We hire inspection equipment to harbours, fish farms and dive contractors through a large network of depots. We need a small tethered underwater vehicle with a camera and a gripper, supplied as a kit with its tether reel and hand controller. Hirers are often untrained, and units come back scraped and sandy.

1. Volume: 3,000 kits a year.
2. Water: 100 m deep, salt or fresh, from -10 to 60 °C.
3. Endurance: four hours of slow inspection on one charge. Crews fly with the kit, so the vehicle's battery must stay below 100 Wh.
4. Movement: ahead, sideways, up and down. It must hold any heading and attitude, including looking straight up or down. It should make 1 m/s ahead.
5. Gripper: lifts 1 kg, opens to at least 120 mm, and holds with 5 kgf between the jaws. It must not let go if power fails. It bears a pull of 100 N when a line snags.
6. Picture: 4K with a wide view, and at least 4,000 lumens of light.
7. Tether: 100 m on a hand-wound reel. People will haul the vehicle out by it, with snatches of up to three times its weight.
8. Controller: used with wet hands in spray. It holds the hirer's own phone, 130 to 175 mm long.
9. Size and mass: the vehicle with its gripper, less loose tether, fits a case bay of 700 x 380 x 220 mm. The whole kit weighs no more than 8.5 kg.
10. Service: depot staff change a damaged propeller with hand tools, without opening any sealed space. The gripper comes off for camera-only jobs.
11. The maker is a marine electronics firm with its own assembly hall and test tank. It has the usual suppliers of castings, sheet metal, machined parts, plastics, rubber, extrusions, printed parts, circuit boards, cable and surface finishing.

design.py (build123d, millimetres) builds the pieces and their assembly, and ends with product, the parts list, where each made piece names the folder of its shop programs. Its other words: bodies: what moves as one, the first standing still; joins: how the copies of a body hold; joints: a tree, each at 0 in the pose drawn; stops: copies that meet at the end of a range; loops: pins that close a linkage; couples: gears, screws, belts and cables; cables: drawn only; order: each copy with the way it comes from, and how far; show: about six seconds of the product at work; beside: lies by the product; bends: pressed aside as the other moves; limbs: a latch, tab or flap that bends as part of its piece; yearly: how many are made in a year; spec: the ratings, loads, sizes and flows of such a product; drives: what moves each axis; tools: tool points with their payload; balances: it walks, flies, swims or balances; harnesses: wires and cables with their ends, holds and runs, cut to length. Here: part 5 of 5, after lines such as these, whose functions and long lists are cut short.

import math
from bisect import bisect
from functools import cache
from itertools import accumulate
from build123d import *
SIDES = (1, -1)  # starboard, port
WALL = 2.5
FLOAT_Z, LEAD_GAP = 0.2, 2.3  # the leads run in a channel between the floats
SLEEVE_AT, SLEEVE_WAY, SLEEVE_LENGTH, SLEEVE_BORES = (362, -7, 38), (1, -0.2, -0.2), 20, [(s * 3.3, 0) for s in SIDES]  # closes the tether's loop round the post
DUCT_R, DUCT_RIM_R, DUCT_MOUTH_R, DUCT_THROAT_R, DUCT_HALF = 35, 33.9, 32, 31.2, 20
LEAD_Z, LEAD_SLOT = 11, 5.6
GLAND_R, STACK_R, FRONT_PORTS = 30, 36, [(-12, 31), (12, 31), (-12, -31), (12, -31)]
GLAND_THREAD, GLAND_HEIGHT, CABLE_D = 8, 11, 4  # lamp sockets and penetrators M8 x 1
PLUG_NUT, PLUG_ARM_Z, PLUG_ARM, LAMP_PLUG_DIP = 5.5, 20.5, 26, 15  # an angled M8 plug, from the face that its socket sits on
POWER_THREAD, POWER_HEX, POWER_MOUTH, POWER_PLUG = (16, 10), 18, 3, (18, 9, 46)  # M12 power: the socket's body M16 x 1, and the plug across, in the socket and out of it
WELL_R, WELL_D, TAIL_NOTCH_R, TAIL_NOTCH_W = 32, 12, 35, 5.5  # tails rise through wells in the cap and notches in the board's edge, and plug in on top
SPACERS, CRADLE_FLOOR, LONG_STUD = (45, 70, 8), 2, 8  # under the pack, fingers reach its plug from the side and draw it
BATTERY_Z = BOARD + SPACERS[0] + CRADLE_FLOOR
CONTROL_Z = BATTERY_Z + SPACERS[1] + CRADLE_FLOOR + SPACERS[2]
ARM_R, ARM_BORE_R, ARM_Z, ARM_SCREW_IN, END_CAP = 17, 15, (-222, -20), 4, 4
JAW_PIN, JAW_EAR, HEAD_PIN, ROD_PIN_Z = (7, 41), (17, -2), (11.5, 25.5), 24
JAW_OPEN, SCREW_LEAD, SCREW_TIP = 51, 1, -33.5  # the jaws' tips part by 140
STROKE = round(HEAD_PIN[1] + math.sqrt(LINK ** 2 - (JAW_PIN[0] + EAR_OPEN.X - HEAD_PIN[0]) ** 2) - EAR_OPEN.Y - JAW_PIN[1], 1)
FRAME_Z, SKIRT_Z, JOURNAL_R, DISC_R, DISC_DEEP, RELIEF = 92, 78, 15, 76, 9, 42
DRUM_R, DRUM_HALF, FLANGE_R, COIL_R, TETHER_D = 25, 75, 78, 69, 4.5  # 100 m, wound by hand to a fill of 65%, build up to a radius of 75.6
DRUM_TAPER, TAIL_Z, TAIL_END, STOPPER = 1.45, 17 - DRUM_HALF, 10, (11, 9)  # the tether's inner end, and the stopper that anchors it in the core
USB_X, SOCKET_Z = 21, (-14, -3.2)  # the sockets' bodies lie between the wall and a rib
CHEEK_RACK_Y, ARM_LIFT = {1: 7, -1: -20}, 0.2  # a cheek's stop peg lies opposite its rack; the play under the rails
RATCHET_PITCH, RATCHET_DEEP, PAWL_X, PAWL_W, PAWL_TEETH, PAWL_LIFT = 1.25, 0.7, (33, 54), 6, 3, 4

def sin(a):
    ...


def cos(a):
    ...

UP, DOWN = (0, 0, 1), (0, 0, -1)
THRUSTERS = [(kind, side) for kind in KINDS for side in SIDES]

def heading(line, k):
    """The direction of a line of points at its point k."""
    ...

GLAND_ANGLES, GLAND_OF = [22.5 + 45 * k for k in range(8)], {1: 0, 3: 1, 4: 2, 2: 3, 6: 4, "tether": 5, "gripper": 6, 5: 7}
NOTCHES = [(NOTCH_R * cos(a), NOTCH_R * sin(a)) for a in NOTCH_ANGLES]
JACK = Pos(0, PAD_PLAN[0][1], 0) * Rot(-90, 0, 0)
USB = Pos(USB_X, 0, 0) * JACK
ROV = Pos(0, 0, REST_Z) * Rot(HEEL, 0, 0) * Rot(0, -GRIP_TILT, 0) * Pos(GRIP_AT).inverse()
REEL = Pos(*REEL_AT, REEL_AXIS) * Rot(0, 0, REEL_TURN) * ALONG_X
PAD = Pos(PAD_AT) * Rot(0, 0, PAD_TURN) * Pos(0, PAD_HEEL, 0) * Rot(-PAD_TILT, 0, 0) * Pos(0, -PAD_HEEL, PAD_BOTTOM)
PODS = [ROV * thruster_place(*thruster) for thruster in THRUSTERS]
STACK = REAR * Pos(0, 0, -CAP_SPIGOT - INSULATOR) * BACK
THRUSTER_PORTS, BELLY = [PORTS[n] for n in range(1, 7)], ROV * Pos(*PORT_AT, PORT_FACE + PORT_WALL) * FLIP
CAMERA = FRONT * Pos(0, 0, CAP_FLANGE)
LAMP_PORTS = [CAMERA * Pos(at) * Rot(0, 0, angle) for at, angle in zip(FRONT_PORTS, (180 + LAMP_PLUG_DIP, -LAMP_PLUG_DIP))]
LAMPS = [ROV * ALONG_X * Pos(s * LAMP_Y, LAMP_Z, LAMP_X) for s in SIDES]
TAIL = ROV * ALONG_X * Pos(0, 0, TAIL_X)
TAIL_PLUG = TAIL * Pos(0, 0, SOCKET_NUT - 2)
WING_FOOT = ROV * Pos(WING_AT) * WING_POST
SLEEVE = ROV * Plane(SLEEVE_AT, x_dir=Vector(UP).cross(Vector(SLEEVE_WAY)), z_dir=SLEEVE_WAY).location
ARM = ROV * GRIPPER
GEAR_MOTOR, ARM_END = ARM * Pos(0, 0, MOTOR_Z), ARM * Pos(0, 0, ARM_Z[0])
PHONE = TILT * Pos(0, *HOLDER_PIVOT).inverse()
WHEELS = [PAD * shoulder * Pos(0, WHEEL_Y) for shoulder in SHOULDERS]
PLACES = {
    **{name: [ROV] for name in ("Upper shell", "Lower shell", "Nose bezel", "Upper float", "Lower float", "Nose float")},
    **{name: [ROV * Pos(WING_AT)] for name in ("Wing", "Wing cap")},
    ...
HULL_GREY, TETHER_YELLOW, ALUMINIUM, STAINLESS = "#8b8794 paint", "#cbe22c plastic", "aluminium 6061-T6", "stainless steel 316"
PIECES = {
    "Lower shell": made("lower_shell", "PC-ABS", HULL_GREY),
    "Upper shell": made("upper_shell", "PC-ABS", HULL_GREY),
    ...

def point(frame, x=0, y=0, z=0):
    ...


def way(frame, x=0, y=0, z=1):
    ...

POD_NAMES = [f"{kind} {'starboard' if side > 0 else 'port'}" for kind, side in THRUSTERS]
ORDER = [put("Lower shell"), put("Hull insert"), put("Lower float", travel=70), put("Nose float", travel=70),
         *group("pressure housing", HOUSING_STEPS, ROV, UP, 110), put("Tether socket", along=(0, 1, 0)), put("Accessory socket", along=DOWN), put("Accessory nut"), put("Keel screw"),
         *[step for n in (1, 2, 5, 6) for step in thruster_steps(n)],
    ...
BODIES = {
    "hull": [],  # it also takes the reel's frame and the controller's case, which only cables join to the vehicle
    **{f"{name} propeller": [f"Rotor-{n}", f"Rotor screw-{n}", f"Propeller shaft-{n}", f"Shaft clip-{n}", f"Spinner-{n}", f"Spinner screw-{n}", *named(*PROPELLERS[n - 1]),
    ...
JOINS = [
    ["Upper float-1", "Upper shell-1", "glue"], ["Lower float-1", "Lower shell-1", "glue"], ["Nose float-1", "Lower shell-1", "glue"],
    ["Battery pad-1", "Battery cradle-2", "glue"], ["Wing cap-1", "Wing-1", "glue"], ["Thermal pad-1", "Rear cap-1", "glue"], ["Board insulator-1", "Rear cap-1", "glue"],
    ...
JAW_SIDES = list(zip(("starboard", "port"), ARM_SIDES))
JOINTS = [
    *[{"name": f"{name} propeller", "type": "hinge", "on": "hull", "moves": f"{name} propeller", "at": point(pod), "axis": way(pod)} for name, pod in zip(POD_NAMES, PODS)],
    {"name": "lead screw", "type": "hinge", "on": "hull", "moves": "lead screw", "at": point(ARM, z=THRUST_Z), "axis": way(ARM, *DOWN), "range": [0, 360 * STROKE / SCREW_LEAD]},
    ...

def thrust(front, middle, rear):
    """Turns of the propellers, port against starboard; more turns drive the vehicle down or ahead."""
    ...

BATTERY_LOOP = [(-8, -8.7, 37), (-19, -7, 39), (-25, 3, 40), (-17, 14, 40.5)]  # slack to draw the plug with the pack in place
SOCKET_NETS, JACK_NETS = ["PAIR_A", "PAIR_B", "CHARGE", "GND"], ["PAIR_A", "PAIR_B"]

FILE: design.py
CELL_NETS, CHARGE_NETS, USB_NETS = ["CELL", "GND", "NTC"], ["+5V_IN", "GND"], ["USB_DM", "USB_DP", "GND"]
SHOULDER_NETS = [{"Wheel": ["+3V3", f"WHEEL{n}", "GND"], "Toggle": [f"MODE{n}A", "GND", f"MODE{n}B"], "Button": [f"SHUTTER{n}", "GND"]} for n in (1, 2)]
POWER_NETS = ["VCTRL", "VCTRL", "GND", "GND", "PAIR_A", "PAIR_B"]
GRIP_NETS = ["GRIP1", "GRIP2"]
SIGNAL_NETS = ["GND", "PWM5", "PWM1", "PWM3", "SCL", "SDA", "PWM4", "PWM2", "DRVOFF", "FAULT", "PWM6", "GRIP_IN1", "GRIP_IN2", "GND"]
CAMERA_NETS, SENSOR_NETS = ["+5V", "GND", "TXP", "TXN", "RXP", "RXN", "UART_TX", "UART_RX"], ["+3V3", "SCL", "SDA", "GND"]
COLOURS = ["brown", "orange", "yellow", "green", "blue", "violet", "grey", "white"]
THRUSTER_RUNS = {"front": [138, (321, 40, 12), (309, 54, 9), (276, 56, 0), "dab", 126, (198, 56.5, 0), (172, 65, 0), (146, 75, 1), (134, 84, 2.5)],
                 "middle": [160, (319, 18, 25), (319, 34, 24), (302, 48, 22), (280, 66, 17), (254, 73, 19), (242, 77, 22.5)],
                 "rear": [160, (323, 21, -11), (340, 13, -10), (352, 11, 3), (344, 13, 17), (330, 22, 21), (324, 42, 17)]}  # free lengths and ways to starboard
LAMP_WAY = [(58, 48, 21.5), (70, 52.5, 15), (84, 53.5, 3), (112, 70, 0.3)]
LAMP_LOOP = [(94, 13, 26), (96, 22, 17), (95, 14, 9), (92, 6, 14), (90, 9, 25)]  # slack to draw the front cap off
GRIPPER_WAY = [(270, 0, -68), (245, 0, -92), (222, 0, -96)]
GRIPPER_COIL = [(10 * cos(45 * k), 10 * sin(45 * k), ARM_Z[0] + 26 + k / 2) for k in range(27)]  # slack to draw the drive out of the tube
SAFETY_LOOP = [(446, -4, 3), (459, -28, 8), (454, -56, 3), (427, -70, 5), (404, -58, 15), (404, -34, 25),
               *[point(ROV.inverse() * SLEEVE, *SLEEVE_BORES[1], z) for z in (32, 22, 10, -1)], (343, -16, 45), (325, -11, 47), (323, 7, 47), (341, 16, 46),
               *[point(ROV.inverse() * SLEEVE, *SLEEVE_BORES[0], z) for z in (-3, 10, 22, 45)], (450, -26, 21), (478, -29, 11), (519, -38, -64), (519, -72, -113)]  # round the wing's post, in the hull's frame
TETHER_LOOPS = [(530, -125), (450, -170), (350, -190), (245, -260), (155, -300), (100, -355), (90, -440), (90, -545), (90, -635), (70, -715), (25, -760), (-35, -760),
                (-75, -720), (-70, -665), (-25, -630), (30, -630), (80, -655), (135, -655), (185, -610), (220, -535), (285, -440), (365, -350), (435, -265), (500, -270),
                (535, -340), (500, -405), (445, -410), (380, -365), (320, -285), (295, -190), (305, -110), (360, -85), (410, -120), (455, -180), (530, -170), (625, -165),
                (675, -215), (680, -280), (625, -335), (560, -335), (490, -315), (410, -295), (320, -280), (225, -290), (170, -335), (180, -415), (235, -445), (330, -380),
                (415, -320), (505, -280), (595, -215), (610, -120), (575, -35), (500, -5), (445, -80), (435, -195), (450, -310), (475, -405), (460, -485), (420, -485),
                (370, -420), (315, -360), (335, -320), (375, -335), (395, -405), (440, -480), (520, -475), (615, -495), (705, -515), (770, -475), (800, -400), (780, -315), (700, -265),
                (595, -215), (505, -180), (420, -145), (335, -115), (265, -170), (240, -275), (240, -395), (200, -470), (130, -510), (65, -555), (-15, -565), (-85, -520),
                (-155, -440), (-195, -350), (-215, -245), (-185, -170), (-105, -115), (-25, -70), (45, -100), (90, -170), (80, -240), (25, -220), (25, -145), (80, -130),
                (125, -225), (185, -285), (270, -280), (355, -250), (460, -210), (535, -235), (570, -305), (540, -390), (475, -440), (400, -420), (320, -415), (210, -445),
                (130, -420), (65, -360), (10, -340), (-45, -380), (-65, -465), (-35, -555), (15, -610), (80, -615), (130, -570), (130, -475), (100, -400), (75, -340),
                (100, -270), (165, -215), (260, -200), (350, -225), (445, -220), (525, -245), (555, -320), (515, -385), (460, -355), (460, -265), (490, -170), (465, -65),
                (395, -50), (305, -95), (235, -150), (170, -225), (95, -275), (65, -350), (35, -410), (-30, -465), (-90, -530), (-155, -495), (-215, -435), (-210, -380),
                (-165, -380), (-115, -450), (-60, -550), (15, -585), (90, -595), (115, -540), (80, -485), (20, -495), (-20, -550), (10, -610), (85, -630), (150, -590),
                (170, -520), (120, -430), (60, -375), (-10, -380), (-45, -455), (-10, -520), (70, -535), (160, -485), (200, -415), (195, -335), (235, -235), (325, -140),
                (405, -155), (400, -240), (310, -325), (220, -320), (140, -285), (35, -250), (-45, -315), (-60, -430), (-60, -550), (-15, -635), (60, -640), (145, -585),
                (210, -530)]
DECK_LOOPS = [(190, -809, 89), (160, -822, 65), (125, -825, 25), (128, -852, 4), (175, -887, 3), (222, -893, 8), (255, -895, 50), (252, -872, 100), (228, -838, 128), (190, -795, 105),
              (140, -750, 45), (78, -722, 18), (20, -655, 18), (-45, -630, 16), (-105, -668, 5)]
UNDER_PAD = [(115, -12, -25), (78, -44, -28.4), (20, -50, -28.4), (-55, -52, -28.6), (-80, -44, -28.4), (-88, -15, -26.6), (-84, 30, -24.4), (-64, 80, -21), (-34, 118, -12), (-6, 112, -2)]
DECK_WAY = Edge.make_spline([*map(Vector, DECK_LOOPS), *[Vector(point(PAD, *at)) for at in UNDER_PAD]])


def wires(nets, start, end, size, amps):
    return [[net, f"{start}.{k}", f"{end}.{k}", f"{size} {'black' if net == 'GND' else 'red' if net[0] in '+VB' else COLOURS[k % 8]}", amps] for k, net in enumerate(nets, 1)]


def cable(kind, d, start, end, nets, amps):
    return {"kind": kind, "d": d, "from": start, "to": end, "cores": [[net, str(k), str(k), COLOURS[k], amps] for k, net in enumerate(nets, 1)]}


def end_on(copy, by, frame, at, out, **more):
    return {"on": copy, "by": by, "at": point(frame, *at), "out": way(frame, *out), **more}


def gland(n):
    place = PLACES["Penetrator"][n - 1]
    return {"by": f"Penetrator-{n}", "at": point(place, z=GLAND_HEIGHT - 5), "along": way(place)}


def hull_way(points, side=1):
    return [point(ROV, x, side * y, z) for x, y, z in points]


def tail_way(name, top):
    """From its plug over to the notch in the drive board, and through it to a port of the rear cap."""
    spoke = STACK * Rot(0, 0, 180 - GLAND_ANGLES[GLAND_OF[name]])
    return [point(spoke, r, 0, z) for r, z in ((TAIL_NOTCH_R - 1, top), (TAIL_NOTCH_R + 3, top - 8), (TAIL_NOTCH_R + 2, 1))]


def wet_lead(name, n, port, ref, far, run, kind, size, nets, amps, after):
    """A socket in the hull comes with its lead. The bare end is potted in a gland of the open rear cap, and then takes its plug for the drive board."""
    return {"name": name, "after": after, "holds": {"gland": gland(n)},
            "ends": {"board": socket("Drive", ref, fitted_in_place=True, after="Drive standoff-1"), "cores": stripped(n, GLAND_THREAD + 2), "far": far},
            "runs": [["board", 46, *tail_way(port, 18), "cores"], ["cores", 16, "gland", *run, "far"]],
            "wires": wires(nets, "board", "cores", size, amps), "cables": [cable(kind, CABLE_D, "cores", "far", nets, amps)]}


def plug_end(n, on, **more):
    return end_on(on, "M8 3", PLACES["Lead plug"][n - 1], (PLUG_ARM, 0, PLUG_ARM_Z), (1, 0, 0), drawn=f"Lead plug-{n}", keyed="by the length and side of its lead", **more)


def power_plug_end(n):
    return end_on(f"Thruster socket-{n}", "M12 power 3", PLACES["Thruster plug"][n - 1], (0, 0, POWER_PLUG[2]), UP, drawn=f"Thruster plug-{n}", keyed="by the length and side of its lead")


def stripped(n, depth):
    """Where a lead's jacket ends, behind its gland."""
    place = PLACES["Penetrator"][n - 1]
    return {"by": "strip", "at": point(place, z=-depth), "along": way(place)}


def glued(copy, side, at):
    return {"by": "glue", "on": copy, "at": hull_way([at], side)[0], "along": way(ROV, 1, 0, 0)}


def thruster_lead(n, kind, side):
    """The long front leads are dabbed onto the floats."""
    run = [hull_way([step], side)[0] if isinstance(step, tuple) else step for step in THRUSTER_RUNS[kind]]
    holds = {"dab": glued("Lower float-1", side, (227, 56, CABLE_D / 2 + 0.2 - LEAD_GAP))} if "dab" in run else {}
    return {"name": f"{POD_NAMES[n - 1]} thruster".capitalize(), "after": f"Thruster plug-{n}", "holds": holds,
            "ends": {"plug": power_plug_end(n), "motor": end_on(f"Stator-{n}", "lead", PODS[n - 1], (14, 0, LEAD_Z), (1, 0, 0))},
            "runs": [["plug", *run, point(PODS[n - 1], DUCT_THROAT_R, 0, LEAD_Z), "motor"]], "cables": [cable("3x0.5 PUR cable", CABLE_D, "plug", "motor", phases(n), 5)]}


def phases(n):
    return [f"M{n}{phase}" for phase in "ABC"]


def lamp_leads(n, side):
    """On the bench the LED's lead is threaded through the lamp's gland, potted, and given its plug, which goes into the closed front cap."""
    nets = [f"LED{n}+", f"LED{n}-"]
    tails = end_on(f"Lamp socket-{n}", "lead", LAMP_PORTS[n - 1], (0, 0, -GLAND_THREAD), DOWN, pitch=1.5)
    return [dry_lead(f"Lamp tails {n}", "Cap screw-1", socket("Control", f"J{4 + n}", fitted_in_place=True, keyed="by the side of its lead"), tails, [85, *hull_way(LAMP_LOOP, side)], nets, "AWG24", 1.5),
            {"name": f"Lamp {n}", "after": f"Lead plug-{n}",
             "ends": {"plug": plug_end(n, f"Lamp socket-{n}", fitted_in_place=True), "led": end_on(f"Lamp LED-{n}", "lead", LAMPS[n - 1], (0, 0, 16), UP, pitch=1.3)},
             "holds": {"dab": glued("Lower float-1", side, (94, 54.5, CABLE_D / 2 + 0.2 - LEAD_GAP)), "lamp": gland(2 + n)},
             "runs": [["plug", 58, *hull_way(LAMP_WAY[:-1], side), "dab", 64, *hull_way(LAMP_WAY[-1:], side), "lamp", 16, "led"]],
             "cables": [cable("2x0.22 PUR cable", CABLE_D, "plug", "led", nets, 1.5)]}]

def gripper_lead():
    tags = {str(k): point(GEAR_MOTOR, s * 9, 0, -66) for k, s in enumerate(SIDES, 1)}
    return {"name": "Gripper lead", "after": "Lead plug-3", "holds": {"arm": gland(5)},
            "ends": {"plug": plug_end(3, "Accessory socket-1"), "cores": stripped(5, 21), "motor": end_on("Gripper motor-1", "spade 2.8", GEAR_MOTOR, (0, 0, -66), DOWN, pins=tags, after="Gripper motor-1")},
            "runs": [["plug", 120, *hull_way(GRIPPER_WAY), "arm", 27, "cores"], {"via": ["cores", 228, *[point(ARM, *at) for at in GRIPPER_COIL], "motor"], "dressed": True}],
            "cables": [cable("2x0.34 PUR cable", CABLE_D, "plug", "cores", GRIP_NETS, 1.6)], "wires": wires(GRIP_NETS, "cores", "motor", "0.34 mm2", 1.6)}


def dry_lead(name, after, start, end, run, nets, size, amps, **holds):
    return {"name": name, "after": after, "ends": {"a": start, "b": end}, "holds": holds, "runs": [["a", *run, "b"]], "wires": wires(nets, "a", "b", size, amps)}


def socket(board, ref, **more):
    return {"board": f"{board} board-1", "ref": ref, **more}


def board_link(name, start, end, notch, *wiring):
    """From the drive board past the battery, tied to a standoff, and over the edge of the control board."""
    run = [104, point(STACK, 8, notch[1] / 2, 29), point(STACK, 27, notch[1], 34), point(STACK, *notch, BATTERY_Z), "tie", 90, point(STACK, *notch, CONTROL_Z - 5), point(STACK, 27, notch[1] * 0.8, CONTROL_Z + 20)]
    tie = {"tie": "Battery standoff-1", "at": point(STACK, STACK_R - 1, math.copysign(5.6, notch[1]), BATTERY_Z + SPACERS[1] / 2), "along": way(STACK)}
    return dry_lead(name, "Board screw-1", socket("Drive", start), socket("Control", end, fitted_in_place=True), run, *wiring, tie=tie)


def pad_lead(name, ref, end, length, run, nets, size="AWG28", amps=0.01):
    return dry_lead(name, "USB socket-1", socket("Controller", ref, keyed="by the length of its lead"), end, [length, *[point(PAD, *at) for at in run]], nets, size, amps)


def shoulder_leads(n, side):
    """The leads of the lid's switches are long enough to plug in before it shuts."""
    ends = [end_on(f"Thumbwheel-{n}", "lead", WHEELS[n - 1], (side * 5, -12.5, 1.5), (0, -1, 0)),
            *[end_on(f"{name}-{n}", "lead", PLACES[name][n - 1], (0, 0, -11), DOWN) for name in ("Toggle switch", "Shoulder button")]]
    runs = [(36, [(57, 15, 9)]), (75, [(42, 33, 13), (26, 26, 16), (16, 16, 14), (26, 15, 15), (35, 23, 13)]), (80, [(60, 30, 11), (70, 14, 8), (70, -12, 8), (61, -12, 12)])]
    return [pad_lead(f"{name} lead {n}", f"J{1 + 3 * n + k}", end, length, [(side * x, y, z) for x, y, z in run], nets)
            for k, ((name, nets), end, (length, run)) in enumerate(zip(SHOULDER_NETS[n - 1].items(), ends, runs))]


HARNESSES = [
    *[thruster_lead(n, *thruster) for n, thruster in enumerate(THRUSTERS, 1)],
    *[dry_lead(f"Socket tails {n}", "Drive standoff-1", socket("Drive", f"J{n}", fitted_in_place=True, keyed="by the length of its tails"),
               end_on(f"Thruster socket-{n}", "lead", port, (0, 0, -POWER_THREAD[1]), DOWN, pitch=1.7), [55, *tail_way(n, 24)], phases(n), "AWG20 PTFE", 5) for n, port in enumerate(THRUSTER_PORTS, 1)],
    wet_lead("Socket lead", 1, "tether", "J7", end_on("Tether socket-1", "lead", TAIL, (0, 0, -22), DOWN), [106, *hull_way([(312, -4, -17)])], "4x0.25 twisted pair PUR cable", "0.25 mm2", SOCKET_NETS, 3, "Tether socket-1"),
    wet_lead("Accessory lead", 2, "gripper", "J8", end_on("Accessory socket-1", "lead", BELLY, (-7, 0, -10.5), (-1, 0, 0)), [51], "2x0.25 PUR cable", "0.25 mm2", GRIP_NETS, 1.6, "Accessory nut-1"),
    gripper_lead(),
    *[lead for n, side in enumerate(SIDES, 1) for lead in lamp_leads(n, side)],
    dry_lead("Battery lead", "Board screw-1", socket("Drive", "J9"), end_on("Battery-1", "lead", STACK, (4, 14, BATTERY_Z), (-1, 0, -1), pitch=4.8, row=way(STACK, 0, 1, 0)),
             [99, *[point(STACK, *at) for at in BATTERY_LOOP]], ["GND", "BAT"], "AWG12 silicone", 30),  # plugged when the stack is built, and drawn before it is stripped
    dry_lead("Thermistor lead", "Battery-1", socket("Drive", "J12"), end_on("Battery-1", "lead", STACK, (12, 14, BATTERY_Z), DOWN), [70, point(STACK, 4, 30, 32)], ["NTC", "GND"], "AWG28", 0.01),
    board_link("Power link", "J10", "J1", NOTCHES[0], POWER_NETS, "AWG22 silicone", 1.8),
    board_link("Signal link", "J11", "J2", NOTCHES[1], SIGNAL_NETS, "AWG28", 0.02),
    dry_lead("Camera lead", "Cap screw-1", socket("Control", "J3"), end_on("Camera-1", "lead", CAMERA, (0, 0, SPACERS[2]), DOWN),
             [95, *[point(STACK, x, y, CONTROL_Z + z) for x, y, z in ((-12, -11, 14), (-26, -3, 16), (-16, 5, 18), (-2, 1, 23))]], CAMERA_NETS, "AWG28", 0.6),
    dry_lead("Sensor lead", "Cap screw-1", socket("Control", "J4"), end_on("Depth sensor-1", "lead", CAMERA, (*FRONT_PORTS[2], -GLAND_THREAD), DOWN),
             [80, *[point(STACK, x, y, CONTROL_Z + z) for x, y, z in ((0, -32, 12), (8, -24, 13), (0, -17, 15), (-10, -26, 17))]], SENSOR_NETS, "AWG28", 0.01),
    dry_lead("Compass lead", "Cap screw-1", socket("Control", "J7", keyed="either way round: it shares the depth sensor's bus"), socket("Compass", "J1", after="Compass board-1"),
             [105, *[point(STACK, x, y, CONTROL_Z + z) for x, y, z in ((-14, -17, 18), (10, -11, 20), (15, -1, 19), (4, 1, 25))], point(CAMERA, 8, 4, 4), point(CAMERA, 15, 6.5, 9)], SENSOR_NETS, "AWG30", 0.01),
    pad_lead("Cell lead", "BT1", end_on("Controller cell-1", "lead", PAD, (-40, -8, -19), (-1, 0, 0)), 95, [(-50, -20, -18), (-47, -35, -6), (-45, -30, 13)], CELL_NETS, "AWG24", 1.2),
    pad_lead("Jack lead", "J2", end_on("Jack socket-1", "solder", PAD * JACK, (0, 0, SOCKET_Z[0] - 3), DOWN, pitch=1.6), 62, [(-8, 33, 5), (-22, 27, 11), (-32, 20, 12)], JACK_NETS),
    pad_lead("Charge lead", "J1", end_on("Charge socket-1", "solder", PLACES["Charge socket"][0], (0, 0, -13), DOWN, pitch=3), 125,
             [(64, -66, -12), (46, -62, -12), (40, -42, -12), (42, -36, 4), (44, -28, 13)], CHARGE_NETS, "AWG24", 1),
    pad_lead("USB lead", "J3", end_on("USB socket-1", "lead", PAD * USB, (0, 0, SOCKET_Z[0] - 3), DOWN), 42, [(21, 32, 5), (29, 21, 13)], USB_NETS),
    *[lead for n, side in enumerate(SIDES, 1) for lead in shoulder_leads(n, side)],
    {"name": "Deck lead", "ends": {"reel": end_on("Slip ring stator-1", "lead", REEL, (0, 0, WALL - FRAME_Z - DISC_DEEP - RELIEF), DOWN),
                                   "pad": end_on("Jack socket-1", "jack", PAD * JACK, (0, 0, 28), UP, drawn="Jack plug-1")},
     "runs": [{"via": ["reel", round(DECK_WAY.length) + 45, *[point(Pos(DECK_WAY @ (k / 70))) for k in range(71)], "pad"], "dressed": True}],
     "cables": [cable("2x0.14 twisted pair PUR cable yellow", TETHER_D, "reel", "pad", JACK_NETS, 0.1)]},
    dry_lead("Tether's inner end", "Tether coil-1", end_on("Tether coil-1", "lead", REEL, (TAIL_END, 0, TAIL_Z), (-1, 0, 0)),
             end_on("Slip ring rotor-1", "solder", REEL, (0, 0, 2 - DRUM_HALF), UP, pitch=2), [105, *[point(REEL, x, y, TAIL_Z + z) for x, y, z in ((0, 7, 6), (-8, 8, 30), (-3, -4, 34))]], JACK_NETS, "AWG26", 0.1),
]
TETHER = [point(TAIL_PLUG, z=46), *hull_way(SAFETY_LOOP), *[[x, y, TETHER_D * (0.7 + k // 35)] for k, (x, y) in enumerate(TETHER_LOOPS)], point(REEL, 128, -50, 44), point(REEL, 12, -66, 40)]
CABLES = [{"d": TETHER_D, "finish": TETHER_YELLOW, "through": [["hull", at, list(heading([Vector(p) for p in TETHER], k).normalized())] for k, at in enumerate(TETHER)]}]


product = {
    "name": "Tethered underwater inspection ROV with six thrusters and gripper",
    "yearly": 3000,
    "pieces": PIECES,
    "bodies": BODIES,
    "joins": JOINS,
    "joints": JOINTS,
    "loops": [{"between": [f"{name} jaw", f"{name} link"], "at": point(side, 0, JAW_PIN[0] + JAW_EAR[0], JAW_PIN[1] + JAW_EAR[1]), "axis": way(side, 1, 0, 0)} for name, side in JAW_SIDES],
    "couples": [{"follows": "grip", "drive": "lead screw", "ratio": SCREW_LEAD / 360, "between": ["Push rod-1", "Lead screw-1"]}],
    "stops": [{"joint": "grip", "at": STROKE, "between": ["Stop ring-1", "Stop washer-1"]}],
    "limbs": [{"name": f"{name} cheek pawl", "of": "Holder back-1", "at": point(PHONE, s * PAWL_X[1], s * y, -1), "axis": way(PHONE, 0, -s, 0), "range": [0, PAWL_LIFT],
               "box": [[x, s * y + v * (PAWL_W / 2 + 0.5), z] for x, v, z in zip(sorted((s * (PAWL_X[0] - 1.5), s * PAWL_X[1])), (-1, 1), (-8, 1))]}
              for name, (s, y) in zip(("right", "left"), CHEEK_RACK_Y.items())],
    "bends": [[f"Stick boot-{k}", f"Stick-{k}"] for k in (1, 2)],
    "drives": [*[{"joint": f"{name} propeller", "by": [f"Stator-{n}", f"Rotor-{n}"], "rated": 0.09, "peak": 0.15, "speed": 24000} for n, name in enumerate(POD_NAMES, 1)],
               {"joint": "lead screw", "by": ["Gripper gearbox-1", "Gripper motor shaft-1"], "rated": 0.2, "peak": 0.43, "speed": 1320}],
    "tools": [{"on": "Jaw-1", "at": point(ARM, 0, 2, JAW_PIN[1] + 60), "payload_kg": 1}],
    "balances": True,
    "beside": ["Controller bottom-1", "Dust cap-1"],
    "harnesses": HARNESSES,
    "cables": CABLES,
    "order": ORDER,
    "show": [{"move": {**thrust(3, 0, 3), "reel": 180, "left stick.tilt": 15}, "seconds": 1.5},
             {"light": True, "seconds": 0.3},
             {"move": {**thrust(4, 4, 4), "reel": 360, "left stick.tilt": 0, "right stick.tilt": 15, "lead screw": 360 * STROKE / SCREW_LEAD}, "seconds": 2},
             {"move": {**thrust(5, 5, 5), "right stick.tilt": 0, "lead screw": 0}, "seconds": 1.5},
             {"move": {**thrust(0, 0, 0), "reel": 0}, "seconds": 1.5}],
    "spec": {"grams": 7600, "depth_m": 100, "volts": 10.8, "watts": 24, "run_hours": 4, "celsius": [-10, 60],  # 24 W is the mean of a four-hour dive; the most is 320
             "work": [{"drive": "lead screw", "by": "motor", "out": "grip", "travel": STROKE, "newtons": 300, "rated": 200}],  # 5 kgf between the jaws
             "loads": [{"on": "Jaw-1", "newtons": 100, "way": way(ARM), "at": point(ARM, 0, 0, JAW_PIN[1] + 82)},  # towing
                       {"on": "Wing-1", "newtons": 143, "way": way(ROV, 1, 0, 0), "at": point(WING_FOOT, z=12)}]},  # hauled out by the tether's loop, at three times its weight
}
